Subject: robot for nailing and stacking pallets

Hello,

Our pallet lines still need people to nail the decks and stack the finished pallets. We want a floor-standing six-axis robot arm, with its tooling, to do both jobs, two shifts a day. We expect to take 30 a year.

The wrist centre must reach 3.2 m from the main upright axis. The tool flange, to ISO 9409-1-160, must carry 150 kg, counting the tooling, the nails and a pallet. The three main axes should turn at 80 degrees a second or faster.

Its four guns must drive two 40 mm and two 90 mm nails in one stroke. We buy them as wire-collated coils, 250 mm across. Heads must end up below the wood surface, within 2 mm of their programmed place. The distance between the short and the long nails must change by at least 150 mm from the recipe, without a fitter. Pallets are 1,200 by 800 mm with 22 mm deck boards, and weigh up to 25 kg.

The foot may cover 1.2 by 1.2 m of concrete floor, and the whole machine may weigh 2.5 tonnes. The hall is full of sawdust and splinters.

Our control cabinet stays. It has six 400 V servo outputs, three of 13 A and three of 5.5 A, with 24 V and a fieldbus. Air comes at 6 bar. If power or air fails, the arm must stay up and the pallet must stay gripped. A gun must never fire unless it is pressed on wood.

This is a middle-priced machine: it has to earn its keep, but a stopped line costs us more than a better bearing. The builder is a heavy machine shop that works with a foundry. It cannot grind gear teeth, and 30 a year will not pay for expensive casting dies.

Regards,
Production engineering

---

**What 150 kg at 3.2 m does to the shoulder**

I start with the arm stretched level. The flange load alone, about 3.4 m from the shoulder, makes 150 × 9.81 × 3.4 = 5.0 kN m. With the arm's own weight I estimate 12.7 kN m. The cabinet's large outputs give 13 A, which suits a motor of 34 N m.

I share the reach out like this: shoulder 320 mm out and 780 mm up, a lower arm of 1,280 mm, an elbow offset of 200 mm and an upper arm of 1,592.5 mm. From elbow to wrist centre is √(1592.5² + 200²) = 1,605 mm. With the shoulder at its 85° limit, the reach is 320 + 1,280 × sin 85° + 1,605 = 3,200 mm.

Without help the shoulder motor would need 12,700 / 240 = 53 N m all day, before losses. A counterweight half a metre behind the shoulder would need about 1,550 kg to relieve it enough, and that breaks the 2.5 t limit. I choose a spring balancer. Two nested coils, of 32 and 24 mm wire, have rates of about 114 and 68 N/mm (G = 81.5 GPa). They pull with about 30 kN when the arm is upright and 56 kN at full lean, where the rod has come out 140 mm. On a 138 mm crank that is about 7.6 kN m. The shoulder drive keeps 6,200 N m at most, near 40°, against a rated 6,900.

The rod's pull passes through an M24 thread. Tightened to 400 N m, so that the pull cannot open it, it holds about 400 / (0.2 × 0.024) = 83 kN. That is 276 MPa in the eye's relief neck of 19.6 mm, so rod and eye are 42CrMo4.

**Six drives from the cabinet's outputs**

All six motors are bought with brake and resolver, and the main reducers are bought cycloidal units whose own bearings carry the joints.

- Swing: 190:1. The motor gives 34 × 190 = 6,460 N m before losses; the drive is rated at 3,900. At 100°/s it turns at 3,170 rpm.
- Shoulder and elbow: 240:1. At 90°/s the motors turn at 3,600 rpm, which is their limit.
- Elbow: rated 4,900 N m. This is the tightest axis: the stretched arm uses all of it, and with a pallet held farthest out a little more.
- Roll: a 50:1 gearhead and gears of 20, 41 and 50 teeth give 125:1, so 11.5 × 125 = 1,440 N m before losses, rated 1,300.
- Bend: 101 × 66 / 44 = 151.5:1. The reducer sets the limit of 1,225 N m, which is 150 kg at 0.83 m.
- Turn: 6.5 × 121 = 790 N m, rated 660. A 32 kg pallet, centred 1.14 m off the axis, takes 360 of that.

Every kilogram at the wrist costs the elbow about 16 N m. That settles the wrist and tilt housings: cast aluminium A356, not iron.

**Leaving the middle free for cables**

Cables must survive ±300° of roll, so they run through the roll shaft's 68 mm bore, and motor 4 moves aside. A direct mesh of 50 and 20 teeth at module 4 gives only 140 mm between centres. The elbow housing is 133 mm to its side and the gearhead has a 71 mm radius, so they would collide. An idler brings the distance to 304 mm.

The shaft runs in two taper roller bearings about 390 mm apart; 4,900 N m makes a couple of about 12.6 kN between them. At rated torque the roll wheel's teeth carry 1,300 / 0.1 = 13 kN over a 34 mm face, so the gears are case-hardened 16MnCr5. Hardening distorts them, and the shop has no gear grinder. It hobs them with 0.15 mm left on each flank and sends them out. Eccentrics with 0.2 mm of throw then set both meshes at assembly.

**Iron for the arm, plate for the foot**

At 30 a year, sand casting suits the hollow links: a pattern is affordable, and a core puts the metal at the skin. Base, turntable, frame, lower arm, elbow housing and tube are ductile iron, with draft and 3 mm of stock on machined faces. The tube's wall is about 8 mm. At its cable ports, turned to the worst angle, 4,900 N m gives about 30 MPa. At the peak of 12,250 N m, and three times that at a port's edge, it is 225 MPa, under the 250 of common ductile iron, so stiffness rules there, not strength.

The frame has a single cheek, which leaves the lower arm free beside it. The price is twist from the balancer, so a 20 mm web closes the column into a box, and another ties the two balancer wings together.

The pedestal would be a poor casting: it is all flat walls. I weld it from S235 plate, with 15.88 mm walls and a 31.75 mm top that is machined after welding. Its windows take truck forks. The shoulder at peak plus the balancer makes 25 kN m; over 1.016 m and five anchors on an edge, that is about 5 kN each. Braking forces at shoulder height come on top, and the anchors are still to be checked for them. There are sixteen M16 anchors.

**One head for nails and pallets**

Separate tools would need a changer and a parking place in every cycle. One head is possible within the load: 103 kg empty, 15 kg of nails and 25 kg of pallet make 143 kg. Its frame is sawn aluminium extrusion.

The guns sit in two pairs, short nails on one and long on the other. A right- and left-hand ball screw moves each pair 100 mm. A 50 mm cylinder presses each pair onto the wood. The driver has a 58 mm bore: 2,642 mm² × 0.6 MPa = 1,585 N over 130 mm. A valve worked by the contact shoe sits in each gun's pilot line, so a gun in the air gets no signal.

Vacuum cups would leak on rough boards and let go when the air fails. I use two short toothed tines under the deck and a clamp above it. The pallet's centre lies 58 mm past the tips, so the feet need only about 60 N to hold 32 kg down, and the cylinder gives 990 N. A spring-applied rod lock of 2,000 N keeps the grip without air. The tines are C45 and bolted on, because they wear.

**Lines, assembly and service**

The motor harness runs mostly inside the arm. Air and fieldbus have a conduit of their own, which passes through the hollow swing and roll axes and lies mostly outside elsewhere. It ends at a bought swivel at the flange, so axis 6 can turn ±360° under it. Sheet guards keep hoses off the ball screw, and lip seals keep dust out of the gears. The boards' cover has a gasket. The 64 mm window for their cables would let in dust from the column, so it is to be packed round them with soft sealing putty, which isn't in the model yet, once the harness is in.

Frame, turntable, reducer 1 and base are joined first and set on the pedestal. Then come the shoulder, the balancer (closed under a press), the upper arm, the wrist and the motor harness. The head is built on a bench, and goes on and comes off whole by eight M10 screws; the air conduit is laid after it. Reamed 6 mm holes at each joint take gauge pins for calibration.

**Check against the brief**

- Reach 3.2 m: met, with nothing spare.
- 150 kg: missed as a lasting load in one pose. With a pallet held farthest out I estimate 5,170 N m on the elbow against 4,900 rated. Nothing more may be hung on the upper arm. The reducer is rated for turning at 90°/s without pause; at 5,170 N m its bearings last as long at 90 × (4,900 / 5,170)^(10/3) = 75°/s. The elbow stands still for every nail and every grip, so this reducer may do, but that isn't shown: its mean load over a working cycle, starts and stops included, must be worked out before release. If it is too high, the elbow needs a larger reducer.
- 80°/s: met by the ratios, at 100, 90 and 90; under full load to be tested. At 80°/s the shoulder motor's 8.5 kW gives 6,100 N m before losses, so the worst pose draws on its short-time peak.
- Four nails in two lengths, 250 mm coils: met; the magazines are 280 mm across.
- Heads below the surface: to be tested. Two drivers kick back with 3,170 N for some milliseconds while the cylinder presses with 1,170, so the guns' mass must hold them down. How far a pair rises must be worked out first; if it leaves heads proud, the cylinders must grow. The nails also enter leaning 14°.
- Within 2 mm: not shown. Play in the axes and the arm's bending must be added up, then tested at full reach.
- Spacing change of 150 mm: met, 200.
- Pallets: 25 kg met, with 32 reckoned, and 22 mm boards met, as the feet close from 56 to 16 mm above the tines, but only from the long side. The fork cannot take one from its end; the buyer must say whether the lines need that.
- Foot 1.2 m square: met, 1,064 mm. The connector hood overhangs the plate by 125 mm, above the floor.
- Mass 2.5 t: met by estimate. I budgeted 1,850 kg; the shapes come to about 2,040.
- Power or air failure: the clamp lock and six motor brakes are there for it, but holding isn't shown. The shoulder needs 6,200 / 240 = 26 N m at its motor and the elbow 22; the brakes' ratings must be checked against that, then tested. Without 24 V the clamp's valve must not open it.
- No firing off the wood: missed while a shoe can stick in. The valve in each pilot line stops a gun in the air, but a stuck shoe would defeat it. A switch on each shoe must also make the valve terminal vent the guns if one still reads pressed after they lift. Where the switches sit, and how four more cables and four more inputs on the terminal find room, has to be worked out, and the whole is then to be tested.
- Flange: met, with M12 threads on the 160 mm circle and a 100 mm bore.
- Cabinet: met for lasting current, at three times 13 A, twice 5.5 A and once 4 A. The large motors peak at 35 A and the others at 12 A, which the cabinet must allow for a second. Whether it does, and what its 24 V can feed, has to be asked.
- Sawdust and two shifts: to be tested. The gears are sealed, and putty is to close the boards' cable window. The head's rails lie open, and splinters would tear plain seals, so every rail block has a scraper at each end. The balancer's springs work between about 440 and 820 MPa, and their fatigue life must be worked out.
- Price: not costed; that must be done before release.

Other weak spots: with this head, axis 5 brings it against the upper arm near 120°, short of the bare arm's 130°, and only the controller prevents that. Only axes 1 and 2 have hard stops. Axes 3 and 5 need them too, unless the buyer confirms safety-rated limits in the cabinet. If swing and shoulder both stop at peak torque, one corner of the frame's foot reaches an estimated 270 MPa. Common ductile iron yields from about 250 MPa, so the frame is poured in EN-GJS-600-3, which yields from 340 MPa even in thick walls, a quarter more than that corner needs. Some thick places in the castings may not feed, so the first pour of each should be sectioned.

The model that follows does not have the shoe switches, their cables and their inputs yet, and must not be released for building without them.

design.py (build123d, millimetres) builds the pieces and their assembly, and ends with product, the parts list, where each made piece names the folder of its shop programs. Its other words: bodies: what moves as one, the first standing still; joins: how the copies of a body hold; joints: a tree, each at 0 in the pose drawn; loops: pins that close a linkage; couples: gears, screws, belts and cables; springs: their two ends; order: each copy with the way it comes from, and how far; show: about six seconds of the product at work; stands: false if it is held, hung or bolted down; mounted: what a wall, door or bench holds; yearly: how many are made in a year; spec: the ratings, loads, sizes and flows of such a product; turn: leaves its place by turning; drives: what moves each axis; tools: tool points with their payload; harnesses: wires and cables with their ends, holds and runs, cut to length; tolerances: datums, sizes and fits that matter, by piece. Part 1 of 6:

FILE: design.py
"""Six-axis pallet nailing robot: a 150 kg, 3.2 m arm on a welded pedestal, with a four-gun nailing head and a pallet fork."""

import functools
import math
from bisect import bisect
from itertools import accumulate
from typing import NamedTuple

from build123d import *


# ---- Axes. Each link is drawn with X forward, Y to the robot's left and Z up, in the calibration pose.
shoulder_x, shoulder_z = 320, 780
lower_arm_length, elbow_offset, upper_arm_length, flange_x = 1280, 200, 1592.5, 200
pose = {"swing": -12, "shoulder": -13, "elbow": 33.5, "roll": -36, "bend": 65.5, "turn": 94}
# The travels are those of the bare arm, and the conduit follows them all; the head itself meets the upper arm when axis 5 passes about 120 degrees
travel = {"swing": (-170, 170), "shoulder": (-65, 85), "elbow": (-180, 70), "roll": (-300, 300), "bend": (-130, 130), "turn": (-360, 360)}

# ---- Shop sizes
stock = 3  # machining allowance of the castings
slip, running, pilot_play = 0.04, 0.08, 0.15  # play of a spigot, of a journal and of a large pilot
tight, pressed, backlash = 0.04, 0.08, 0.06  # interference of a bearing ring and of a pressed pin or hub, thinning of a gear tooth
key_play, end_thread = 0.12, 19  # play of a key in a hub, depth of the M8 thread in a shaft end
lead_in = 0.8  # chamfer at the mouth of a seat
pitch_of = {3: 0.5, 4: 0.7, 5: 0.8, 6: 1, 8: 1.25, 10: 1.5, 12: 1.75, 16: 2, 20: 2.5, 24: 3}
tap_drill = {3: 2.5, 4: 3.3, 5: 4.2, 6: 5, 8: 6.8, 10: 8.5, 12: 10.2, 16: 14, 20: 17.5, 24: 21}
clear_of = {3: 3.4, 4: 4.5, 5: 5.5, 6: 6.6, 8: 9, 10: 11, 12: 13.5, 16: 17.5, 20: 22}
cap_head = {3: (5.5, 2.5), 4: (7, 3), 5: (8.5, 4), 6: (10, 5), 8: (13, 6), 10: (16, 8), 12: (18, 10), 16: (24, 14), 20: (30, 17)}
drill_point, pad_corner = 140, 10
sheet_t, bend_r = 3.04, 3
clinch_nut = {4: (5.4, 7.9, 2), 5: (6.4, 8.7, 2), 6: (8.7, 11, 4)}  # shank, body, height
plug_pitch, gasket_t, gasket_gap = 1.5, 1, 0.8

# ---- Calibration. At the zero of axes 1 to 5 a gauge pin passes through one link into the next; on axis 6 a gauge with two pins enters two holes side by side
gauge_d, gauge_depth = 6, 12  # H7
gauge_r = {"swing": 282, "shoulder": 231, "elbow": 180, "roll": 135, "bend": 120}
roll_gauge_angle = -35

# ---- Pedestal
pedestal_height, pedestal_width, wall_t = 500, 906, 15.88
floor_width, floor_t, floor_opening = 1064, 19.05, 700  # the opening lets the welder in
top_width, top_t, top_corner = 940, 31.75, 45
sole_seat_depth, top_opening = 2, 440  # the opening lets a hand reach the cables under the base
window_size, window_offset, window_z = (215, 125), 272, 332
anchor_edge, anchors_a_side = 508, 5

# ---- Base and axis 1; heights count from the base face
base_half, base_r, base_rim_z, base_top = 360, 335, 10, 195
base_bolt_circle, base_bolt_spread, base_bolt_hole, guide_pin_depth = 800, 7.5, 30, 15
foot_width, foot_top, foot_seat = 250, 48, 46
scallops, scallop_width, scallop_r, scallop_z = 24, 46, 276, 136
deck_z, sump_z = 125, 140  # underside of the deck and floor of the oil room
tunnel_end, tunnel_half, box_end, hood_screw_x = -430, 200, -627, -405
box_bottom, box_lug_y, box_lug_size, box_lug_seat, box_lug_screw_x = 14, 182, (64, 32), 45, (-455, -480)  # two lugs of the base carry the connector panel
hood_lap, hood_brow = 18, 30
stop_r, stop_top, stop_pin_d = 276, 240, 56
cable_tube_d, cable_tube_bore = 100, 92
output_1, turntable_d, turntable_top = 283, 496, 345  # the turntable is a casting of its own
skirt_depth, skirt_bore, stop_boss = 30, 472, (36, 16)  # the skirt hides the reducer's nose; half width and corner of the stop boss
pilot = 4  # depth of the recesses that centre a link on its reducer
motor_1_offset, motor_1_angle = 160, 115

# ---- Frame and axis 2. The column's levels are z, x of the front facet, its right and left edge, x and y of the right and of the left corner, radius
column_levels = [(346, 244, -101, 101, (101, -244), (101, 244), 236), (388, 254, -106, 102, (104, -245), (102, 245), 200), (430, 292, -160, 96, (170, -236), (150, 215), 40),
                 (510, 362, -168, 84, (250, -208), (260, 150), 14), (620, 458, -128, 70, (400, -152), (400, 118), 10), (700, 464, -128, 70, (400, -152), (404, 116), 10)]
column_back, column_wall, column_side = 62, 20, -84
web_corner, web_r, web_z, web_floor = (134, -66), 40, (380, 690), 405  # a web closes the column into a box under the cheek: its outer corner, lower and upper end, and floor
web_window, web_window_d = (205, 480), 64  # x and z of the way for the boards' cables
bowl_rim, bowl_lip = [(column_back, 392), (140, 400), (262, 440), (322, 512), (362, 578), (410, 604), (480, 604)], (8, 18)  # the lip's stand-out and width
# The wings' rows are z, x from, x to, y from, y to, fullness
right_wing_rows = [(349, -168, 44, -214, -104, 2.2), (384, -204, 52, -256, -122, 3), (425, -244, 52, -296, -144, 4), (470, -272, 36, -340, -190, 5), (510, -288, -50, -374, -284, 6), (560, -292, -156, -390, -332, 6),
                   (620, -292, -188, -392, -345, 6), (735, -292, -240, -391, -347, 6)]
left_wing_rows = [(352, -228, -128, -60, 34, 3), (400, -248, -130, -52, 40, 3), (460, -270, -146, -32, 40, 3.5), (540, -290, -182, -7, 42, 4), (620, -292, -212, -4, 42, 5), (735, -292, -250, -3, 41, 5)]
cradle_rows = [(356, -200, -130, -150, 0, 3), (400, -232, -180, -250, 10, 5), (460, -262, -222, -330, 20, 6), (560, -282, -246, -372, 26, 6)]  # the web that ties the two wings under the balancer
cradle_r = 170
right_wing_room = [(394, -190, 34, -246, -146, 3), (425, -224, 34, -278, -164, 4), (460, -248, 14, -312, -208, 4), (498, -268, -70, -348, -290, 4),
                   (530, -268, -136, -364, -328, 4), (558, -244, -184, -370, -350, 3)]
left_wing_room = [(395, -222, -156, -26, 14, 3), (440, -238, -166, -14, 16, 3), (490, -252, -186, 0, 18, 3)]
wing_windows = [(-152, -260, -150, 428), (-190, -70, 0, 440)]  # x, from y, to y and z of the holes by which the cores come out
cheek_r, cheek_inner, cheek_outer = 220, -82, 122
output_2, motor_2_y, cover_o_ring = -100, 142, (388, 4)
side_face, side_box_x, side_box_z, side_box_size = 254, 186, 472, (250, 256)
side_cover_size, side_opening = (236, 166), (196, 126)
board_lift, board_t, board_corner = 12, 1.6, 3
brake_ohms = (32, 32, 32, 48, 48, 64)
measuring_board, measuring_board_x, cell_spot = (130, 116), 29, (32, 42)
brake_board, brake_board_x, button_pitch = (52, 116), -68, (24, 24)

# ---- Lower arm; rows are z, x from, x to, y from, y to, fullness, parting
arm_parting, arm_wall = -250, 12
arm_rows = [(*row, (5, 3.6), arm_parting) for row in [(0, -170, 170, -338, -112), (130, -160, 168, -358, -122), (300, -122, 148, -376, -136), (520, -100, 130, -380, -146), (800, -98, 126, -378, -148), (1000, -106, 126, -372, -151), (1130, -120, 128, -356, -160), (1280, -132, 132, -310, -166)]]
lower_hub_r, lower_mouth_y, lower_mouth_slope, lower_floor = 180, -347, 7.5, -128
upper_hub_r, upper_mouth_y, upper_mouth_slope, upper_floor = 142, -320, -16.5, -186
output_3 = -160
arm_clamp_z, arm_clamp_y, arm_port_z = (470, 988), -393, (520, 780)
arm_boss_spots, arm_boss_y, arm_outer_bosses = [(-66, 440), (-66, 600)], -128, [((33, -384, 690), 26), ((-10, -382, 330), 70)]
damper_place, damper_size = (131, -205, 780), (56, 56, 16)
buffer_r, buffer_y, buffer_angle, buffer_size, buffer_lug, overrun = 276, -54, 15, (50, 20), (50, 56), 1.5  # the buffers of axis 2 touch so many degrees past its range
hub_washer = (17, 28, 2.5)  # ISO 7092

# ---- Balancer; its own Z runs from the pivots toward the eye
pivot_x, balancer_y, pivot_z, crank_r = -340, -175, 645, 138
can_d, can_bore, can_back, can_front, can_flange = 318, 292, -195, 325, 350
spring_floor, piston_face, rod_d, rod_back, rod_front = 300, -160, 60, -85, 345  # with the rod fully in
spring_land, spring_spigot, rod_nut_face = 8, 20, -122  # a land centres the outer spring at each end, and a spigot the inner one
outer_spring = {"wire": 32, "outer": 282, "active_coils": 6, "free_length": 630}
inner_spring = {"wire": 24, "outer": 208, "active_coils": 8, "free_length": 605}
guide_back, guide_d, guide_flange_t = 75, 100, 18
pin_d, eye_r, eye_t, lug_gap, lug_t = 40, 56, 40, 48, 28
lug_face_gap, lug_face_d, pin_head, keeper_offset = 44, 50, (46, 6), 34
eye_clip_groove = (83.5, 2.65)  # DIN 472 for a bore of 80
boss_y, pivot_y, bracket_t, bracket_foot, bracket_screw = 171, 193, 38.1, 45, 62
pivot_bearing, pivot_ball = (45, 68, 25), (60, 32)  # ISO 12240-1 GE 45: bore, outside and width of the outer ring; sphere and width of the inner one
pivot_collar_d, pivot_end_play = 54, 0.3  # each side; the wings close by 0.3 in all under the full pull
end_plate_t = 12.7

# ---- Elbow housing and axis 4; rows are x, y from, y to, z from, z to, fullness, parting
elbow_back, elbow_front, motor_3_y, elbow_pad_z, elbow_wall = -130, 325, 35, 352, 10
elbow_side_pad, elbow_rail = ((180, -138, 254), (250, 108)), ((170, -88, 376), (280, 24))  # middle of the face, size
elbow_rows = [(x, -w, w, z0, z1, n, elbow_offset) for x, w, z0, z1, n in [(elbow_back - stock, 127, 73, 327, (2, 2)), (-90, 128, 78, 328, (2.3, 2.2)), (0, 131, 98, 330, (4, 3)), (110, 133, 96, 331, (5.5, 4)),
                                                                          (220, 133, 72, 331, (5.5, 3.4)), (elbow_front + stock, 133, 67, 333, (4, 2.2))]]
chin_levels = [(40, -94, 30, -146), (185, -116, 26, -46), (elbow_front - 14, -127, 30, 78)]  # the box under the barrel: x, y from, y to, underside
roll_module, roll_teeth, roll_face = 4, (50, 41, 20), 34  # wheel, idler, pinion
roll_backlash, eccentric = 0.015, 0.2  # thinning of these teeth as ground, and throw of the eccentrics that set their meshes
flank_stock, flank_runout = 0.15, 0.012  # left on a flank for the gear grinder, and runout to the bore as ground
pinion_bearing, pinion_journal, cover_ring_d, cover_boss = (68, 82, 25), (54, 30), 96, (138, 34)  # the pinion's outer bearing, bore and length of its journal, the ring and the boss round it
pinion_spline, gearhead_ring = (8, 42, 48, 8), (85, 100)  # ISO 14: teeth, bore, outside, width; bore and outside
gear_case_r, gear_case_depth, gear_case_wall, gear_case_rim, gear_case_angle = (126, 96), 54, 12, 18, 8
gear_cover_t, gearhead_length, gear_case_sunk = 18, 70, 8
shaft_end, shaft_bore, tube_root, tube_end = -198, 68, elbow_front + 5, 1132.5
liner_d, liner_t, liner_sweep, liner_proud = 67.7, 1.5, 350, 5
front_bearing, front_bearing_x = (140, 210, 45), elbow_front - 70  # bore, outside, width
rear_bearing, rear_bearing_x = (90, 140, 32), -128
roll_idler_bearing, bend_idler_bearing = (60, 110, 28), (20, 47, 14)
support_bearing, eye_bearing = (80, 125, 22), (40, 80, 23)
front_seal, rear_seal, tube_seal = (220, 250, 15), (85, 110, 12), (100, 125, 12)
tube_outline = [(120, tube_root - stock), (121, 372, 12), (112, 400, 60), (106, 660, 80), (124, 722, 20), (124, 762, 12), (103, 792, 30), (100, 1010)]
tube_flare_rows = [(985, -97, 97, -97, 97, 2), (1030, -108, 108, -104, 104, 2), (1085, -134, 134, -120, 120, 2.3), (tube_end + stock, -146, 146, -126, 126, 2.6)]
flare_room = (132, 134, 126, 117)  # reach of the cores in the flare, from its side to its top
tube_port_x, tube_port_angle, tube_clamp = 500, 0, (742, 130)
tube_bosses = [(420, 122, -57), (742, 132, -30)]  # x, radius of the face, degrees from the left side

# ---- Wrist; X counts from the wrist centre
wrist_back = tube_end - upper_arm_length
wrist_rows = [(wrist_back - stock, -146, 146, -126, 126, 2.6), (-400, -146, 166, -130, 130, 3.2), (-310, -146, 174, -133, 133, 3.6), (-232, -142, 170, -131, 131, 3.6)]
fork_r, fork_length, fork_inner, fork_floor, fork_outer, fork_rim = (160, 110), 338, 101, 108, (180, 148), 18
fork_wall, fork_flange = 8, 18  # the cheeks' walls are thin below the flange that takes the cover screws
nose_screw_angles, flank_screw_x, tail_screw_angles = (0, 26, 49, 60, 71), (120, 222, 284), (0, 58, 78)  # the covers' screws, each side of the middle
wrist_seat_y, wrist_gear_y = 140, 177
bend_module, bend_teeth, bend_face = 2.5, (66, 69, 44), 14  # wheel, idler, pinion
cover_steps = [(-stock, 0, 0), (15, 3, 2), (32, 19, 16), (44, 46, 40)]  # height, inset, shortening at the back
cover_room_steps = [(-stock - 1, fork_rim, 0), (15, fork_rim + 1, 2), (28, 25, 14), (39, 47, 36)]
output_5, output_6, tilt_back, tilt_hub_r, motor_6_x = 91, 174, -90, 140, 90
tilt_rows = [(tilt_back - stock, -80, 80, -78, 78, 4), (0, -84, 84, -84, 84, 4), (90, -89, 89, -89, 89, 2.3), (147, -94, 94, -94, 94, 2)]
tilt_cover_size, wrist_mark = (152, 148, 34), (-330, 10, 136)
wrist_clamp_spot, wrist_clamp_turn = (230, 15), 100  # on the left cover
flange_d, flange_circle, flange_bore = 200, 160, 100  # ISO 9409-1-160
clamp_height, clamp_foot, conduit_d = 55, 7, 38.7

# ---- Nailing head; Z runs out of the tool flange, X along the beam toward the fork
swivel_d, swivel_t, adapter_length, adapter_t = (178, 204), 44, 180, 16  # rotor and stator; the swivel lets axis 6 turn fully under the conduit
stator_z, swivel_port_z, swivel_peg = (2, 32), 76, (12, 14)  # diameter and height of the peg
swivel_stay_r, swivel_stay_x, swivel_race = 103, (108, 132), (12, 22, 4)  # the stator runs on a collar of the rotor
conduit_end, conduit_lean, gland_size = (-216, -4, 34), 24, (58, 44)
profile, beam_y, beam_span, knee_x, knee_angle, leg_length = 50, 130, (-125, 400), 442, 60, 547
leg_start, gusset_t = 10, 9.53
gusset_washer = (8.4, 30, 4)
leg_y = beam_y - profile - gusset_t  # the legs stand between the beams, each on a gusset
cross_x, guide_screw_y = (-100, 190), 51
end_block, end_block_y, end_block_top = (20, 100, 66), 76, 84
distributor_x, distributor_screw_x, distributor_outlets = 76, (108, 140), (206, 268)
guide_size, guide_span, guide_top, guide_wall = (120, 60), (-535, 425), 160, 6
rail_y, rail_pitch, block_x, block_length, block_thread = 42, 60, 60, 69, 5  # size 15 guide, as HGH15CA with scrapers: M4 in rail and block
carriage_z, carriage_length, carriage_y, carriage_t = 248, 196, (-106, 103), 16
riser_x, riser_y, riser_size = -84, (-88, 100), (12.7, 82)  # thickness and height
fender_x, fender_y, fender_t, fender_chamfer = (-94, -56), (-78, 136), 12.7, (46, 30)
pair_x, pair_yaw, spread_stroke = (-215, 188), (-31, -36), 100
lead_y, lead_z, nut_length, spread_motor_x = 90, 212, 40, -44  # ball screw
screw_guard_t, screw_guard_gap, screw_guard_skirt, gearbox_half, gearbox_neck = 1.9, 23, 16, 34, 45  # covers of the ball screw
drive_axis, drive_d, drive_span = (160, 238), 86, (-196, -140, -24)  # y and z of the gear motor; its end, and the two ends of its gear case
lift_size, lift_stroke, lift_reach, lift_screw_pitch = (66, 85), 40, 118, 46.5  # ISO 21287, bore 50
lift_rail_y, lift_rail_length, lift_block_z, lift_block_size = 57, 140, 58, (82.5, 44, 30)  # size 20 guide, as HGH20CA with scrapers: M5 in rail and block
post_size, ear_height = (30, 37), 86  # two posts on the carriage carry the rails, and two ears of the hanger the blocks
hanger_size, hanger_pivot, hanger_screw = (20, 180, 90), 440, 75
gun_tilt, gun_offset, gun_length = 14, (-65, -90), 452
gun_plate_x, gun_plate_y, gun_plate_t = (-65, 55), (-130, 345), 16
tie_rod_d, tie_rod_spots, gun_shoulder, cap_plate_t = 11, (34, 38), 172, 4.76
handle_z, handle_end, cap_flange, nose_flange, nose_screws = 218, 268, 162, (312, 322), (26, 28)
magazine_place, magazine_tilt, magazine_d = (-165, 272, 771), 19, 280
pan_t, disc_t, spindle_d, stay_t = 0.91, 1.21, 16, 3.42
pan_floor = 34  # a false floor fills the deep pan down to the heads of the long nails
pan_z, pan_depth, disc_z, nail_length, spindle_end = (-48, -105), (46, 72), (0, 24), (40, 90), 70  # short and long nails
carrier_y, carrier_width, carrier_t, carrier_r, carrier_tie_holes = -60, 86, 7.94, 12, (65, 110, 155)
tine_y, tine_reach, tine_t, tine_heel, heel_t, cross_bar = 250, 425, 6.35, (152, 196), 7.94, (50, 100, 4)
tine_height, tine_teeth = 42, (12, 10, 2)  # count, pitch and height of the teeth that bite into the first board
clamp_size, clamp_lock, clamp_yoke = (64, 148, 94), 36, (136, 154)
# A pallet is taken from its long side, by its deck of 22. Its centre lies 58 past the tips, and the feet hold it down with 60 N of their 990
foot_spots, foot_drop = [(52, -70), (52, 70)], 63  # the feet close from 56 to 16 above the tines
pallet_width = 800  # EN 13698-1


class Motor(NamedTuple):
    """A servo motor with brake and resolver. Its mounting face is z = 0, and the shaft points to +z."""
    name: str
    flange: float
    corner: float
    flange_t: float
    circle: float
    screw: int
    spigot: tuple
    shaft: tuple
    body: float
    length: float
    kg: float


class Reducer(NamedTuple):
    """A cycloidal reducer. Its output face is z = 0, and all lengths count back from there."""
    name: str
    outside: float
    body: float
    output: float
    nose: float
    length: float
    flange: tuple
    pinion: float
    case_screws: tuple  # count, circle, size
    output_screws: tuple  # count in each of three groups, circle, size, degrees apart
    through: bool  # the output screws pass through the carrier
    o_ring: float  # where the pilot is sealed
    ratio: float
    kg: float


# Sizes of motors and reducers
large_motor = Motor("AC servo motor 8.5 kW, 34 N m and 13 A up to 2400 rpm, 3600 rpm at most, peak 90 N m and 35 A, 400 V, with 24 V brake and resolver", 180, 232, 16, 200, 12, (130, 10), (32, 50), 170, 290, 33)
wrist_motor = Motor("AC servo motor 3 kW, 11.5 N m, 400 V 5.5 A, with 24 V brake and resolver", 130, 170, 12, 148, 8, (110, 4), (24, 39), 124, 210, 12)
small_motor = Motor("AC servo motor 1.8 kW, 6.5 N m, 400 V 4 A, with 24 V brake and resolver", 110, 144, 12, 126, 6, (80, 3), (19, 20), 104, 150, 6.5)
reducer_1 = Reducer("hollow cycloidal reducer size 400C, 190:1, with centre gear and input gear", 485, 416, 460, 33, 118, (33, 88), 124, (24, 452, 16), (4, 330, 20, 11), True, 98, 190, 125)
reducer_2 = Reducer("cycloidal reducer size 700N, 240:1, with input gear", 385, 335, 300, 18, 192, (170, 192), 44, (18, 361, 12), (6, 250, 16, 20), False, 164, 240, 102)
reducer_3 = Reducer("cycloidal reducer size 500N, 4900 N m, 240:1, with input gear", 325, 270, 250, 18, 145, (18, 48), 44, (18, 300, 12), (4, 200, 16, 30), False, 58, 240, 63)
reducer_5 = Reducer("cycloidal reducer size 125N, 101:1, with input shaft", 220, 180, 160, 8, 70, (49, 67), 30, (12, 201, 8), (3, 130, 10, 16), True, 39, 101, 13.9)
reducer_6 = Reducer("cycloidal reducer size 80N, 121:1, with input gear", 186, 150, 140, 12, 62, (12, 30), 30, (12, 170, 6), (3, 78, 10, 40), False, 40, 121, 8.5)
gearhead_ratio = 50


# ---- Sculpted bodies

def row_outline(x, y0, y1, z0, z1, n, mid, slope):
    """The outline across X at x: y0 to y1 wide at height mid, z0 to z1 high. n: 2 an ellipse, 3 full, 6 nearly square; (above, below) if they differ. Both halves lean in from mid by slope, the draft."""
    y, half, edges = (y0 + y1) / 2, (y1 - y0) / 2, []
    for high, power in zip((z1 - mid, z0 - mid), n if isinstance(n, tuple) else (n, n)):
        lean = min(slope * abs(high), 0.6 * half)
        turns = [k * math.pi / 400 for k in range(401)]
        rise = [abs(math.sin(t)) ** (2 / power) if 0 < k < 400 else 0 for k, t in enumerate(turns)]
        fine = [Vector(x, y + (half - lean * r) * math.copysign(abs(math.cos(t)) ** (2 / power), math.cos(t)), mid + high * r) for t, r in zip(turns, rise)]
        run = [0, *accumulate((b - a).length for a, b in zip(fine, fine[1:]))]
        spots = [(bisect(run, s := run[-1] * k / 12) - 1, s) for k in range(1, 12)]
        points = [fine[0], *(fine[i] + (fine[i + 1] - fine[i]) * ((s - run[i]) / (run[i + 1] - run[i])) for i, s in spots), fine[-1]]
        ways = [Vector(0, -lean, way * high).normalized() * (run[-1] / 12) for way in (1, -1)]
        edges.append(Edge.make_spline(points, ways, parameters=list(range(13)), scale=False))
    return Wire(edges)


def even(rows):
    """Rows at even steps, on curves that pass through the given ones and never overshoot them: a loft through uneven sections bulges."""
    flat = [(*r[:5], *(r[5] if isinstance(r[5], tuple) else (r[5], r[5])), r[6]) for r in rows]
    steps = [math.hypot(b[0] - a[0], max(abs(v - u) for u, v in zip(a[1:5], b[1:5]))) for a, b in zip(flat, flat[1:])]
    rates = [[(v - u) / h for u, v in zip(a, b)] for a, b, h in zip(flat, flat[1:], steps)]
    slopes = [rates[0], *([2 * p * q / (p + q) if p * q > 0 else 0 for p, q in zip(a, b)] for a, b in zip(rates, rates[1:])), rates[-1]]
    out, count = [], min(max(round(sum(steps) / 15), 20), 40)
    for i in range(count):
        s, k = i * sum(steps) / (count - 1), 0
        while k < len(steps) - 1 and s > steps[k]:
            s, k = s - steps[k], k + 1
        t, h = s / steps[k], steps[k]
        r = [(1 + 2 * t) * (1 - t) ** 2 * a + t * (1 - t) ** 2 * h * p + t * t * (3 - 2 * t) * b + t * t * (t - 1) * h * q for a, b, p, q in zip(flat[k], flat[k + 1], slopes[k], slopes[k + 1])]
        out.append((*r[:5], (r[5], r[6]), r[7]))
    return out


def sculpted(rows, wall=0, at=Plane.XY, draft=2):
    """A smooth solid along X through rows (x, y0, y1, z0, z1, n, mid); with a wall, the room inside it."""
    rows = [(*r[:6], r[6] if len(r) > 6 else (r[3] + r[4]) / 2) for r in rows]
    near = lambda rows: [(rows[max(k - 1, 0)], rows[min(k + 1, len(rows) - 1)]) for k in range(len(rows))]
    rows = even([(r[0], *(r[i] + wall * math.hypot(1, (b[i] - a[i]) / (b[0] - a[0])) * (1 if i % 2 else -1) for i in range(1, 5)), *r[5:]) for r, (a, b) in zip(rows, near(rows))])
    steep = [min(math.hypot(1, max(abs(b[1] - a[1]), abs(b[2] - a[2])) / (b[0] - a[0])), 4) for a, b in near(rows)]
    return Solid.make_loft([at * row_outline(*r, math.tan(math.radians(draft)) * s) for r, s in zip(rows, steep)])


upright = Plane((0, 0, 0), (0, 0, 1), (0, 1, 0))  # rows that run along Z


# ---- Sketches and features. Those that take a mode work on the part that is being built.

WAYS = {"+X": (1, 0, 0), "-X": (-1, 0, 0), "+Y": (0, 1, 0), "-Y": (0, -1, 0), "+Z": (0, 0, 1), "-Z": (0, 0, -1)}
CUT = Mode.SUBTRACT
CENTRE = ((0, 0),)


def facing(way, x=0, y=0, z=0):
    """The plane through a point that looks that way."""
    return Plane((x, y, z), (0, 1, 0) if way[1] == "X" else (1, 0, 0), WAYS[way])


def polar(r, degrees, about=(0, 0)):
    return about[0] + r * math.cos(math.radians(degrees)), about[1] + r * math.sin(math.radians(degrees))


def circle_of(count, d, first=0, about=(0, 0)):
    return [polar(d / 2, first + 360 * k / count, about) for k in range(count)]


def corners(x, y, about=(0, 0)):
    return [(about[0] + i * x, about[1] + j * y) for i, j in ((1, 1), (-1, 1), (-1, -1), (1, -1))]


def outline(points):
    """A face through corners (x, y) or (x, y, radius)."""
    face = Face(Wire.make_polygon([p[:2] for p in points]))
    for x, y, *radius in points:
        if radius:
            face = face.fillet_2d(radius[0], [min(face.vertices(), key=lambda v: math.hypot(v.X - x, v.Y - y))])
    return face


def oblong(x0, x1, y0, y1, r=0):
    return outline([(x, y, r) if r else (x, y) for x, y in ((x0, y0), (x1, y0), (x1, y1), (x0, y1))])


def centred(width, length, r=0, about=(0, 0)):
    return oblong(about[0] - width / 2, about[0] + width / 2, about[1] - length / 2, about[1] + length / 2, r)


def disc(d, about=(0, 0)):
    return Face(Wire.make_circle(d / 2, Plane((*about, 0))))


def hexagon(across_flats):
    return outline(circle_of(6, across_flats / math.cos(math.pi / 6)))


def belt_shape(r0, r1, length):
    """The outline of a belt round a circle at the origin and one at x = length."""
    turn = math.degrees(math.acos((r0 - r1) / length))
    a, b, c, d = polar(r0, turn), polar(r0, -turn), polar(r1, -turn, (length, 0)), polar(r1, turn, (length, 0))
    return Face(Wire([Edge.make_three_point_arc(a, (-r0, 0), b), Edge.make_line(b, c), Edge.make_three_point_arc(c, (length + r1, 0), d), Edge.make_line(d, a)]))


def pierced(face, d, spots):
    return face.cut(*[disc(d, spot) for spot in spots]).face()


def prism(face, z0, z1, plane=Plane.XY, mode=Mode.ADD):
    return extrude(plane.offset(z0) * face, z1 - z0, dir=plane.z_dir, mode=mode)


def blend(levels, plane=Plane.XY, mode=Mode.ADD, ruled=True):
    """A loft through (height, face) pairs."""
    return loft([plane.offset(z) * face for z, face in levels], ruled=ruled, mode=mode)


def revolved(points, plane=Plane.XY):
    """The solid of revolution of corners (r, z) or (r, z, radius)."""
    return plane * Solid.revolve(Plane.XZ * outline(points), 360, Axis.Z)


def turned(points, plane=Plane.XY, mode=Mode.ADD):
    add(revolved(points, plane), mode=mode)


def rods(d, z0, z1, spots=CENTRE, plane=Plane.XY, mode=Mode.ADD):
    add([plane * Solid.make_cylinder(d / 2, z1 - z0, Plane((*spot, z0))) for spot in spots], mode=mode)


def ring_profile(bore, outside, z0, z1, chamfer=0.5):
    a, b, c = bore / 2, outside / 2, chamfer
    return [(a, z0 + c), (a + c, z0), (b - c, z0), (b, z0 + c), (b, z1 - c), (b - c, z1), (a + c, z1), (a, z1 - c)]


def key_size(shaft):
    """Width of a DIN 6885 key, and how far it stands out of its shaft."""
    return next(size for most, size in ((22, (6, 2.5)), (30, (8, 3)), (38, (10, 3)), (44, (12, 3)), (95, (22, 4))) if shaft <= most)


def keyed(shaft, z0, z1, mode=Mode.ADD):
    """A shaft end with its key, or the bore with the keyway for it."""
    (width, height), bore = key_size(shaft), mode == CUT
    rods(shaft if bore else shaft - slip / 2, z0, z1, mode=mode)
    prism(oblong(0, shaft / 2 + height + 0.3 * bore, -(width + key_play * bore) / 2, (width + key_play * bore) / 2), z0, z1, mode=mode)


class Seat(NamedTuple):
    """A round machined face or bore whose floor lies on the plane; core is the diameter that is open already."""
    name: str
    plane: Plane
    d: float
    height: float = stock
    core: float = 0
    fit: bool = False
    spots: tuple = CENTRE

    def cutters(self):
        r, h = self.d / 2, self.height
        wall = [(r, h - lead_in), (r + lead_in + 0.2, h + 0.2)] if self.fit else [(r, h + 0.2)]
        return [self.plane * (Pos(*spot) * revolved([(0, 0), (r, 0), *wall, (0, h + 0.2)])) for spot in self.spots]


class Pad(NamedTuple):
    """A machined flat or pocket whose floor lies on the plane."""
    name: str
    plane: Plane
    width: float
    length: float
    height: float = stock

    def cutters(self):
        return [self.plane * Solid.extrude(centred(self.width, self.length, pad_corner), (0, 0, self.height + 0.2))]


class Stud(NamedTuple):
    """A round stud that is milled free, with the face of diameter d on which it stands."""
    name: str
    plane: Plane
    d: float
    height: float
    core: float
    spots: tuple = CENTRE

    def cutters(self):
        return [revolved([(self.core / 2, 0), (self.d / 2, 0), (self.d / 2, self.height + 0.2), (self.core / 2, self.height + 0.2)], self.plane)]


class BackSeat(NamedTuple):
    """Screw seats that look away from the plane, that deep behind it; they are faced through their holes."""
    name: str
    plane: Plane
    spots: list
    d: float
    depth: float
    hole: float
    height: float = 2

    def cutters(self):
        return [self.plane * Solid.make_cylinder(self.d / 2, self.height + 0.2, Plane((*spot, -self.depth - self.height - 0.2))) for spot in self.spots]


class Groove(NamedTuple):
    """A groove or hidden face that a disc cutter reaches through a bore; it starts that deep behind the plane."""
    name: str
    plane: Plane
    d: float
    depth: float
    width: float
    hole: float
    spots: tuple = CENTRE

    def cutters(self):
        return [self.plane * Solid.make_cylinder(self.d / 2, self.width, Plane.XY.offset(-self.depth - self.width))]


class Holes(NamedTuple):
    """Drilled, tapped or reamed holes that start on the plane; jig: made on the drill press."""
    name: str
    plane: Plane
    spots: list
    d: float
    depth: float
    kind: str = "drill"
    jig: bool = False
    fine_pitch: float = 0

    @property
    def drill(self):
        """Diameter and full depth of the drilled hole."""
        if self.kind == "tap":
            return self.d - self.fine_pitch if self.fine_pitch else tap_drill[self.d], self.depth + 3 * (self.fine_pitch or pitch_of[self.d])
        return (self.d - (0.2 if self.d <= 13 else 0.5), self.depth + (0.02 if self.jig else 1)) if self.kind == "ream" else (self.d, self.depth)

    def cutters(self):
        d, depth = self.drill
        tip = d / 2 / math.tan(math.radians(118 if self.jig else drill_point) / 2)
        step = [(d / 2, -self.depth), (d / 2, -depth)] if d != self.d else []
        hole = revolved([(0, 0.2), (self.d / 2, 0.2), (self.d / 2, -self.depth), *step, (0, -depth - tip)])
        return [self.plane * (Pos(*spot) * hole) for spot in self.spots]


def machine(features):
    for feature in features:
        add(feature.cutters(), mode=CUT)


def bend_k(t, r):
    return 0.38 if r <= t else 0.43


def bend_allowance(t, r):
    return math.pi / 2 * (r + bend_k(t, r) * t)


def folded(flat, t, r, starts):
    """Sheet whose ends are folded up square: the one beyond x = starts[0], and the one before x = starts[1] if there is one."""
    allowance, far = bend_allowance(t, r), 2000
    strip = lambda a, b: (flat & oblong(min(a, b), max(a, b), -far, far)).faces()[0]
    prism(strip(starts[0], starts[1] if len(starts) > 1 else -far), 0, t)
    for start, side in zip(starts, (1, -1)):
        zone, hinge = strip(start, start + side * allowance).bounding_box(), Axis((start, 0, t + r), (0, -side, 0))
        revolve(facing("+X", start) * oblong(zone.min.Y, zone.max.Y, 0, t), hinge, 90)
        leg = Solid.extrude(strip(start + side * allowance, side * far), (0, 0, t))
        add((Pos(-side * allowance) * leg).rotate(hinge, 90))


def thinning(module):
    return roll_backlash if module == roll_module else backlash


def gear_outline(module, teeth):
    """Involute teeth of 20 degrees with round roots; a tooth lies on +X."""
    r = module * teeth / 2
    base, tip, root = r * math.cos(math.radians(20)), r + module, r - 1.25 * module
    involute = lambda radius: math.tan(a := math.acos(min(base / radius, 1))) - a
    half = lambda radius: math.degrees((math.pi / 2 * module - thinning(module)) / (2 * r) + involute(r) - involute(radius))
    form, edges = max(base, r - 0.9 * module), []
    foot = min(half(form) + math.degrees(0.32 * module / root), 172 / teeth)
    for middle in (360 * k / teeth for k in range(teeth)):
        for side in (-1, 1):
            flank = [polar(radius, middle + side * half(radius)) for radius in (form, (form + tip) / 2, tip)]
            hollow = polar(root + 0.3 * (form - root), middle + side * (0.7 * half(form) + 0.3 * foot))
            edges += [Edge.make_three_point_arc(*flank), Edge.make_three_point_arc(flank[0], hollow, polar(root, middle + side * foot))]
        edges += [Edge.make_line(polar(tip, middle - half(tip)), polar(tip, middle + half(tip))), Edge.make_line(polar(root, middle + foot), polar(root, middle + 360 / teeth - foot))]
    return Face(Wire.combine(edges)[0])


def gear_centres(module, teeth):
    """Distances of wheel, idler and pinion from the wheel."""
    return [0, *accumulate(module * (a + b) / 2 for a, b in zip(teeth, teeth[1:]))]


def case_spots(reducer):
    count, circle, _ = reducer.case_screws
    return circle_of(count, circle, 180 / count)


def output_spots(reducer, turn=0):
    count, circle, _, step = reducer.output_screws
    return [polar(circle / 2, turn + group + step * (k - (count - 1) / 2)) for group in (60, 180, 300) for k in range(count)]


def output_dowel(reducer):
    return [(60 if reducer is reducer_6 else reducer.output_screws[1] / 2, 0)]


def motor_spots(motor, about=(0, 0), turn=0):
    return circle_of(4, motor.circle, 45 + turn, about)


def turned_about(plane, degrees):
    return Plane(plane.location * Rot(0, 0, degrees))


clamp_spots, bracket_spots = [(-56, 0), (56, 0)], [(-20, -10), (-20, 10)]


def clamp_holes(plane):
    return Holes("conduit clamp screws", plane, clamp_spots, 6, 12, "tap", jig=True)


def bracket_holes(plane, jig=True, depth=12):
    return Holes("cable bracket screws", plane, bracket_spots, 6, depth, "tap", jig)


def plug_holes(plane, depth, spots=CENTRE):
    return Holes("oil plugs", plane, spots, 16, depth, "tap", True, plug_pitch)


def gauge_hole(plane, depth=gauge_depth, jig=False):
    return Holes("calibration hole", plane, CENTRE, gauge_d, depth, "ream", jig)


def clamp_boss(plane, depth):
    blend([(-depth, centred(140, 56, 14)), (0, centred(132, 44, 10))], plane)


# ---- Pedestal

wall_height = pedestal_height + sole_seat_depth - floor_t - top_t
anchor_spots = [p for k in range(anchors_a_side - 1) for s in [anchor_edge * (2 * k / (anchors_a_side - 1) - 1)] for p in ((s, -anchor_edge), (anchor_edge, s), (-s, anchor_edge), (-anchor_edge, -s))]
base_bolt_spots = [polar(base_bolt_circle / 2, foot + side * base_bolt_spread) for foot in (45, 135, 225, 315) for side in (-1, 1)]
earth_spot = (-380, 140)
floor_plate_cuts = [Holes("anchor holes", facing("+Z", z=floor_t), anchor_spots, 18, floor_t + 1, jig=True)]
sole_plane, guide_pin_spots = facing("+Z", z=top_t - sole_seat_depth), circle_of(2, base_bolt_circle, 45)
top_plate_cuts = [Seat("seats for the base", sole_plane, 180, sole_seat_depth, spots=circle_of(4, base_bolt_circle, 45)),
                  Holes("base bolts", sole_plane, base_bolt_spots, 24, top_t + 6, "tap", jig=True),
                  Holes("guide pins", sole_plane, guide_pin_spots, 20, guide_pin_depth + 1, "ream", jig=True),
                  Holes("earth stud", facing("+Z", z=top_t), [earth_spot], 6, 14, "tap", jig=True)]


def floor_plate_flat():
    return centred(floor_width, floor_width, 10).cut(centred(floor_opening, floor_opening, 60)).face()


def make_floor_plate():
    with BuildPart() as plate:
        prism(floor_plate_flat(), 0, floor_t)
        machine(floor_plate_cuts)
    return plate.part


def pedestal_wall_flat():
    """Each wall butts against the next; the windows take the forks of a truck."""
    windows = [centred(*window_size, 10, (side * window_offset, window_z - floor_t)) for side in (-1, 1)]
    return oblong(-pedestal_width / 2, pedestal_width / 2 - wall_t, 0, wall_height).cut(*windows).face()


def make_pedestal_wall():
    with BuildPart() as wall:
        prism(pedestal_wall_flat(), 0, wall_t)
    return wall.part


def top_plate_flat():
    return pierced(centred(top_width, top_width, top_corner), top_opening, CENTRE)


def make_top_plate():
    with BuildPart() as plate:
        prism(top_plate_flat(), 0, top_t)
        machine(top_plate_cuts)
    return plate.part


# ---- Base and connector box

hood_spots = [(hood_screw_x, y) for y in (-156, -52, 52, 156)]
box_lug_spots = [(x, s * box_lug_y) for s in (-1, 1) for x in box_lug_screw_x]
base_plugs = plug_holes(facing("+X", 298), 14, [(-40, 172), (4, 150)])
# From the upper plug the way slants down between two reducer screws, and opens into the sump under the reducer
filling_plane = Plane(base_plugs.plane.location * Pos(*base_plugs.spots[0], -7) * Rot(-12, 13.5, 0)).offset(7.5)
base_cuts = [
    Seat("sole pads", facing("-Z"), 180, spots=circle_of(4, base_bolt_circle, 45)),
    Seat("bolt holes", facing("-Z", z=foot_top + 1), base_bolt_hole, foot_top + 1, spots=base_bolt_spots),
    Seat("screw seat under the deck", facing("-Z", z=deck_z), 490, core=412),
    Seat("cable tube seat", facing("-Z", z=deck_z), 146, core=90),
    Seat("cable tube bore", facing("-Z", z=sump_z + 1), cable_tube_d, sump_z + 1 - deck_z, 90, True),
    Holes("guide pins", facing("-Z"), circle_of(2, base_bolt_circle, -45), 20, 28, "ream"),
    *[Pad("panel seat", facing("-Z", tunnel_end - 38, s * box_lug_y, box_bottom + sheet_t), 80, 56, 9) for s in (-1, 1)],
    Holes("panel screws", facing("-Z", z=box_bottom + sheet_t), box_lug_spots, clear_of[6], box_lug_seat - box_bottom),
    Pad("top of the stop", facing("+Z", -stop_r - 6, 0, stop_top), 76, 50),
    gauge_hole(facing("+Z", -gauge_r["swing"], 0, stop_top)),
    Seat("panel screw seats", facing("+Z", z=box_lug_seat), 15, 2, clear_of[6], spots=box_lug_spots),
    Seat("reducer face", facing("+Z", z=base_top), 496, core=400),
    Seat("reducer pilot", facing("+Z", z=base_top - 33), reducer_1.body, 33, 400, True),
    Pad("hood seat", facing("+Z", hood_screw_x, 0, base_top), 50, 380),
    Seat("washer seats", facing("+Z", z=foot_seat), 48, foot_top - foot_seat, 28, spots=base_bolt_spots),
    Holes("reducer screws", facing("+Z", z=base_top), case_spots(reducer_1), clear_of[16], base_top - deck_z + 1),
    Holes("hood screws", facing("+Z", z=base_top), hood_spots, 8, 16, "tap"),
    Seat("plug seats", base_plugs.plane, 38, spots=base_plugs.spots),
    Holes("drain way", base_plugs.plane, base_plugs.spots[1:], 10, 98, jig=True),
    Holes("filling way", filling_plane, CENTRE, 9.5, 114, jig=True), base_plugs]


@functools.cache
def base_casting():
    with BuildPart() as foot:  # one corner, along its diagonal
        tip, w = base_half * math.sqrt(2), foot_width / 2
        plan = lambda s: outline([(280, s - w), (tip - w - s, s - w, 20), (tip - 1.5 * s, 0, 45), (tip - w - s, w - s, 20), (280, w - s)])
        blend([(base_rim_z, plan(0)), (foot_top, plan(2))])
        for side in (-1, 1):
            y = side * (w - 12)
            blend([(foot_top - 2, oblong(284, 380, y - 9, y + 9, 6)), (scallop_z - 6, oblong(286, 312, y - 6, y + 6, 4))])
        sole = lambda s: centred(62 - s, 166 - s, 28, (base_bolt_circle / 2 - 3, 0))
        blend([(-stock, sole(2)), (base_rim_z, sole(0))])
    with BuildPart() as casting:
        turned([(0, base_rim_z), (base_r, base_rim_z), (base_r - 4, scallop_z - 8, 20), (300, base_top - 3, 8), (246, base_top - 3), (245, base_top + stock), (0, base_top + stock)])
        pocket = Solid.make_loft([Pos(0, 0, z) * oblong(scallop_r - s, 360, -scallop_width / 2 - s, scallop_width / 2 + s, 14).outer_wire() for z, s in ((scallop_z, 0), (base_top, 4))], True)
        add([pocket.rotate(Axis.Z, a) for k in range(scallops) if 20 < abs(a := (k + 0.5) * 360 / scallops - 180) < 135], mode=CUT)
        blend([(z, oblong(base_plugs.plane.origin.X - 2, 360, -half, half, 12)) for z, half in ((scallop_z - 6, 60), (base_top, 80))], mode=CUT)
        rods(34, -4, stock, base_plugs.spots, base_plugs.plane)
        add([foot.part.rotate(Axis.Z, a) for a in (45, 135, 225, 315)])
        blend([(base_rim_z, oblong(tunnel_end, -200, -tunnel_half, tunnel_half, 14)), (base_top - 4, oblong(tunnel_end + 4, -200, 5 - tunnel_half, tunnel_half - 5, 14))])
        prism(oblong(tunnel_end, tunnel_end + hood_lap + 2, -tunnel_half - 2.5, tunnel_half + 2.5, 4), base_rim_z, base_top - 3)  # rim under the hood
        blend([(base_top - 5, centred(36, 360, 10, (hood_screw_x, 0))), (base_top + stock, centred(35, 359, 10, (hood_screw_x, 0)))])
        blend([(base_top - 5, centred(64, 36, 6, (-stop_r - 6, 0))), (stop_top + stock, centred(60, 33, 6, (-stop_r - 6, 0)))])
        for side in ("+Y", "-Y"):  # notches by which the base is lined up on its pedestal
            rods(16, base_r - 6, base_r + 2, plane=facing(side, z=base_rim_z + 2), mode=CUT)
        # Hollow underside, with the way for the cables to the back
        turned([(0, 0), (base_r - 18, 0), (base_r - 24, deck_z - 14, 20), (250, deck_z + 1), (243, deck_z + 1), (242, deck_z - stock), (210, deck_z - stock), (209, deck_z + 1), (71, deck_z + 1), (70, deck_z - stock), (0, deck_z - stock)], mode=CUT)
        tunnel = lambda s: outline([(-460, s - 184, 16), (-186 - s, s - 184, 12), (-254 - s, -62, 80), (-254 - s, 62, 80), (-186 - s, 184 - s, 12), (-460, 184 - s, 16)])
        blend([(0, tunnel(0)), (base_top - 22, tunnel(5))], mode=CUT)
        turned([(0, 100), (45.5, 100), (47, sump_z), (202, sump_z, 6), (205, base_top + 5), (0, base_top + 5)], mode=CUT)
        for s in (-1, 1):
            length, width = box_lug_size
            prism(oblong(tunnel_end - length, tunnel_end + 24, s * box_lug_y - width / 2, s * box_lug_y + width / 2, 10), box_bottom + sheet_t - stock, box_lug_seat + 2)
    return casting.part


def make_base():
    with BuildPart() as base:
        add(base_casting())
        machine(base_cuts)
    return base.part


box_screw_x = box_end + 28
hood_half, panel_half = tunnel_half + 1, (base_top - box_bottom) / 2 - sheet_t - bend_r
hood_plane = Plane((0, 0, base_top + sheet_t), (0, 1, 0), (0, 0, -1))
panel_plane = Plane((box_end, 0, (base_top + box_bottom) / 2), (0, 0, 1), (1, 0, 0))
panel_screw_y = (-150, 0, 150)
power_socket, signal_socket, dress_socket = (-25, -52), (-25, -146), (-35, 50)  # on the panel
power_socket_spots = corners(16, 65)  # size 24B
floor_brackets = [turned_about(facing("+Z", -462, side * 64, box_bottom + sheet_t), -side * 90) for side in (1, -1)]
panel_screws = [(5, facing("+X", panel_half + bend_r + sheet_t), [(y, box_screw_x - box_end) for y in panel_screw_y]), (4, facing("-Z", *power_socket), power_socket_spots),
                *[(6, Plane(panel_plane.location.inverse() * plane.location), bracket_spots) for plane in floor_brackets],
                (6, Plane(panel_plane.location.inverse() * Pos(0, 0, box_bottom + sheet_t)), box_lug_spots)]
panel_cuts = [Holes("clinch nuts", plane, spots, clinch_nut[d][0], sheet_t + 1, jig=True) for d, plane, spots in panel_screws]


def leg_end(start, height, t=sheet_t, r=bend_r):
    """Where a folded leg of that outside height ends in the flat."""
    return start + bend_allowance(t, r) + height - t - r


def hood_flat():
    end = leg_end(hood_half, base_top + sheet_t - box_bottom)
    flat = pierced(oblong(-end, end, box_end, tunnel_end + hood_lap, 3).fuse(oblong(5 - hood_half, hood_half - 5, box_end - hood_brow, hood_screw_x + 20, 6)).face(), clear_of[8], [(y, x) for x, y in hood_spots])
    return pierced(flat, clear_of[5], [(y, box_screw_x) for y in panel_screw_y])


def make_connector_hood():
    with BuildPart() as hood:
        folded(hood_flat(), sheet_t, bend_r, (hood_half, -hood_half))
    return hood.part


def panel_flat():
    flat = oblong(-leg_end(panel_half, tunnel_end - box_end - 6), leg_end(panel_half, 42), -tunnel_half, tunnel_half, 3)
    wall = centred(2 * (panel_half - 1), 2 * (hood_half + bend_r - 0.3), 1)  # it fills the hood from side to side
    flat = flat.fuse(wall).face().cut(centred(36, 112, 3, power_socket)).face()
    return pierced(pierced(flat, 20.5, [signal_socket]), 40.5, [dress_socket])


def make_connector_panel():
    with BuildPart() as panel:
        folded(panel_flat(), sheet_t, bend_r, (panel_half, -panel_half))
        machine(panel_cuts)
    return panel.part


cable_tube_profile = [(cable_tube_bore / 2 + 6, -8), (65, -8), (65, 0), ((cable_tube_d + pressed) / 2, 0), ((cable_tube_d + pressed) / 2, 15), ((cable_tube_d - running) / 2, 17),
                      ((cable_tube_d - running) / 2, turntable_top - deck_z), (cable_tube_d / 2 - 1, turntable_top - deck_z + 3), (cable_tube_bore / 2 + 2, turntable_top - deck_z + 3),
                      (cable_tube_bore / 2, turntable_top - deck_z + 1), (cable_tube_bore / 2, -2), (cable_tube_bore / 2 + 2, -6)]


def make_cable_tube():
    with BuildPart() as tube:
        turned(cable_tube_profile)
    return tube.part


# ---- Turntable and frame

turntable_bottom = output_1 - skirt_depth
motor_1_spot = polar(motor_1_offset, motor_1_angle)
frame_screw_spots = output_spots(reducer_1, motor_1_angle)
frame_dowel_spots = [polar(200, a) for a in (-5, 235)]
turntable_brackets = [turned_about(facing("+Z", *polar(57, a), turntable_top), a + 180) for a in (motor_1_angle - 105, motor_1_angle + 105)]
below = lambda spots: [(x, -y) for x, y in spots]
# Oil is pumped in at the base until it shows at this plug, half-way up the centre gear; the air leaves there, and what stays above takes up the oil's expansion
level_plug = plug_holes(Plane((*polar(motor_1_offset + 93, motor_1_angle), output_1 + 19), (0, 0, 1), (*polar(1, motor_1_angle), 0)), 40)

turntable_cuts = [
    Seat("underside", facing("-Z", z=turntable_bottom), turntable_d + 8, core=skirt_bore - 8),
    Pad("underside of the motor lobe", facing("-Z", *polar(235, motor_1_angle), turntable_bottom), 210, 130),
    Seat("face of the stop boss", facing("-Z", stop_r - 6, 0, turntable_bottom), 116),
    Seat("face of the calibration lug", facing("-Z", 14 - gauge_r["swing"], 0, turntable_bottom), 66),
    gauge_hole(facing("-Z", -gauge_r["swing"], 0, turntable_bottom), 28),
    Seat("reducer pilot", facing("-Z", z=output_1), reducer_1.output, pilot, 270, True),
    Seat("stop pin seat", facing("-Z", stop_r, 0, turntable_bottom + 16), 32, 16, fit=True),
    Holes("stop pin screw", facing("-Z", stop_r, 0, turntable_bottom + 16), CENTRE, 16, 30, "tap"),
    Seat("top face", facing("+Z", z=turntable_top), turntable_d + 8, core=100),
    Seat("top of the stop boss", facing("+Z", stop_r - 6, 0, turntable_top), 116),
    Pad("top of the motor lobe", facing("+Z", *polar(235, motor_1_angle), turntable_top), 210, 130),
    Seat("seal seat", facing("+Z", z=turntable_top - tube_seal[2]), tube_seal[1], tube_seal[2], 100, True),
    Seat("motor pilot", facing("+Z", *motor_1_spot, turntable_top - 12), large_motor.spigot[0], 12, 60, True),
    Holes("frame screws", facing("+Z", z=turntable_top), frame_screw_spots, clear_of[20], turntable_top - output_1 + 1),
    Holes("frame dowels", facing("+Z", z=turntable_top), frame_dowel_spots, 20, 26, "ream"),
    Holes("motor screws", facing("+Z", z=turntable_top), motor_spots(large_motor, motor_1_spot, motor_1_angle), 12, 22, "tap"),
    *[bracket_holes(plane, jig=False) for plane in turntable_brackets], level_plug]


def stop_boss_plan(inset):
    half, corner = stop_boss
    return oblong(205, stop_r + half - inset, inset - half, half - inset, corner)


@functools.cache
def turntable_casting():
    low, high, floor = turntable_bottom - stock, turntable_top + stock, output_1 - pilot
    with BuildPart() as casting:
        turned([(0, low), (turntable_d / 2 + 1, low), (turntable_d / 2 - 1, high), (0, high)])
        blend([(low, stop_boss_plan(0)), (high, stop_boss_plan(2))])
        blend([(z, oblong(-gauge_r["swing"] - r, -225, -r, r, r - 2)) for z, r in ((low, 14), (turntable_bottom + 26, 13))])
        motor = turned_about(facing("+Z", *motor_1_spot), motor_1_angle)
        blend([(low, oblong(40, 94, -92, 92, 24)), (high, oblong(40, 92, -90, 90, 22))], motor)
        turned([(0, low), (skirt_bore / 2 + 1, low), (skirt_bore / 2, floor), (141, floor), (139, 313, 3), (53, 313), (55, high), (0, high)], mode=CUT)
        turned([(182, floor), (186, 310, 8), (218, 310, 8), (222, floor)], mode=CUT)
        turned([(0, low), (33, low), (35, high), (0, high)], motor, CUT)
    return casting.part


def make_turntable():
    with BuildPart() as table:
        add(turntable_casting())
        machine(turntable_cuts)
    return table.part


stop_pin_length, stop_pin_seat = 54, 37
stop_pin_profile = [(13, -stop_pin_length), (stop_pin_d / 2 - 2, -stop_pin_length), (stop_pin_d / 2, 2 - stop_pin_length), (stop_pin_d / 2, 0), (16 - slip / 2, 0), (16 - slip / 2, 14), (15, 15),
                    (8.75, 15), (8.75, -stop_pin_seat), (13, -stop_pin_seat)]


def make_stop_pin():
    with BuildPart() as pin:
        turned(stop_pin_profile)
    return pin.part


axis_2 = facing("+Y", shoulder_x, 0, shoulder_z)
reducer_2_seat = output_2 + reducer_2.flange[0]
shoulder_cover_spots, shoulder_dowel_spots = circle_of(12, 412, 15), circle_of(2, 416, 60)
o_ring_recess = 0.75 * cover_o_ring[1]
side_plane = facing("+Y", side_box_x, side_face, side_box_z)
side_cover_spots = [*corners(108, 73), (0, 73), (0, -73)]
bracket_y = [balancer_y + side * pivot_y for side in (-1, 1)]
frame_clamp = turned_about(facing("-Y", -244, -398, 636), -112)
frame_bracket = facing("+Z", 104, -176, 385)
buffer_lug_at = Rot(0, buffer_angle, 0) * Pos(0, buffer_y, buffer_r)
frame_cuts = [
    Seat("foot", facing("-Z", z=turntable_top), turntable_d + 8, core=240),
    Seat("foot of the stop boss", facing("-Z", stop_r - 6, 0, turntable_top), 116),
    Holes("foot screws", facing("-Z", z=turntable_top), below(frame_screw_spots), 20, 35, "tap"),
    Holes("dowels", facing("-Z", z=turntable_top), below(frame_dowel_spots), 20, guide_pin_depth + 1, "ream"),
    Pad("face for the side cover", side_plane, side_cover_size[0] + 8, side_cover_size[1] + 8),
    Seat("cheek face", axis_2.offset(cheek_outer), 2 * cheek_r + 4, core=376),
    Seat("O-ring recess", axis_2.offset(cheek_outer - o_ring_recess), cover_o_ring[0] + 2 * cover_o_ring[1], o_ring_recess, 376, True),
    Seat("way for the reducer's flange", axis_2.offset(reducer_2_seat), reducer_2.outside + 2, cheek_outer - reducer_2_seat, 376, True),
    Seat("reducer face", axis_2.offset(reducer_2_seat), reducer_2.outside, core=326),
    Seat("reducer pilot", axis_2.offset(reducer_2_seat - 12), reducer_2.body, 12, 326, True),
    Holes("cover screws", axis_2.offset(cheek_outer), shoulder_cover_spots, 8, 18, "tap", jig=True),
    Holes("cover dowels", axis_2.offset(cheek_outer), shoulder_dowel_spots, 8, 11, "ream", jig=True),
    Holes("side cover screws", side_plane, side_cover_spots, 6, 12, "tap"),
    Holes("equipment thread", side_plane.offset(-2), [(-46, -130)], 12, 18, "tap", jig=True),
    *[Pad("balancer pad", facing("-X", pivot_x + bracket_foot, y, pivot_z), 56, 176) for y in bracket_y],
    Holes("balancer screws", facing("-X", pivot_x + bracket_foot, 0, pivot_z), [(y, s * bracket_screw) for y in bracket_y for s in (-1, 1)], 16, 28, "tap"),
    Holes("reducer screws", axis_2.offset(reducer_2_seat), case_spots(reducer_2), 12, 22, "tap", jig=True),
    gauge_hole(facing("-Y", shoulder_x, cheek_inner + 4, shoulder_z + gauge_r["shoulder"]), 44, jig=True),
    clamp_holes(frame_clamp), bracket_holes(frame_bracket)]


def column_body(grow, mode=Mode.ADD):
    """The faceted column, so much larger all round."""
    plan = lambda x, right, left, a, b, r: outline([(-20, a[1] - grow), (a[0] + 0.4 * grow, a[1] - grow, r), (x + grow, right - 0.4 * grow, r), (x + grow, left + 0.4 * grow, r),
                                                    (b[0] + 0.4 * grow, b[1] + grow, r), (-20, b[1] + grow)])
    blend([(z, plan(*sizes, max(r + grow, 6))) for z, *sizes, r in column_levels], mode=mode)
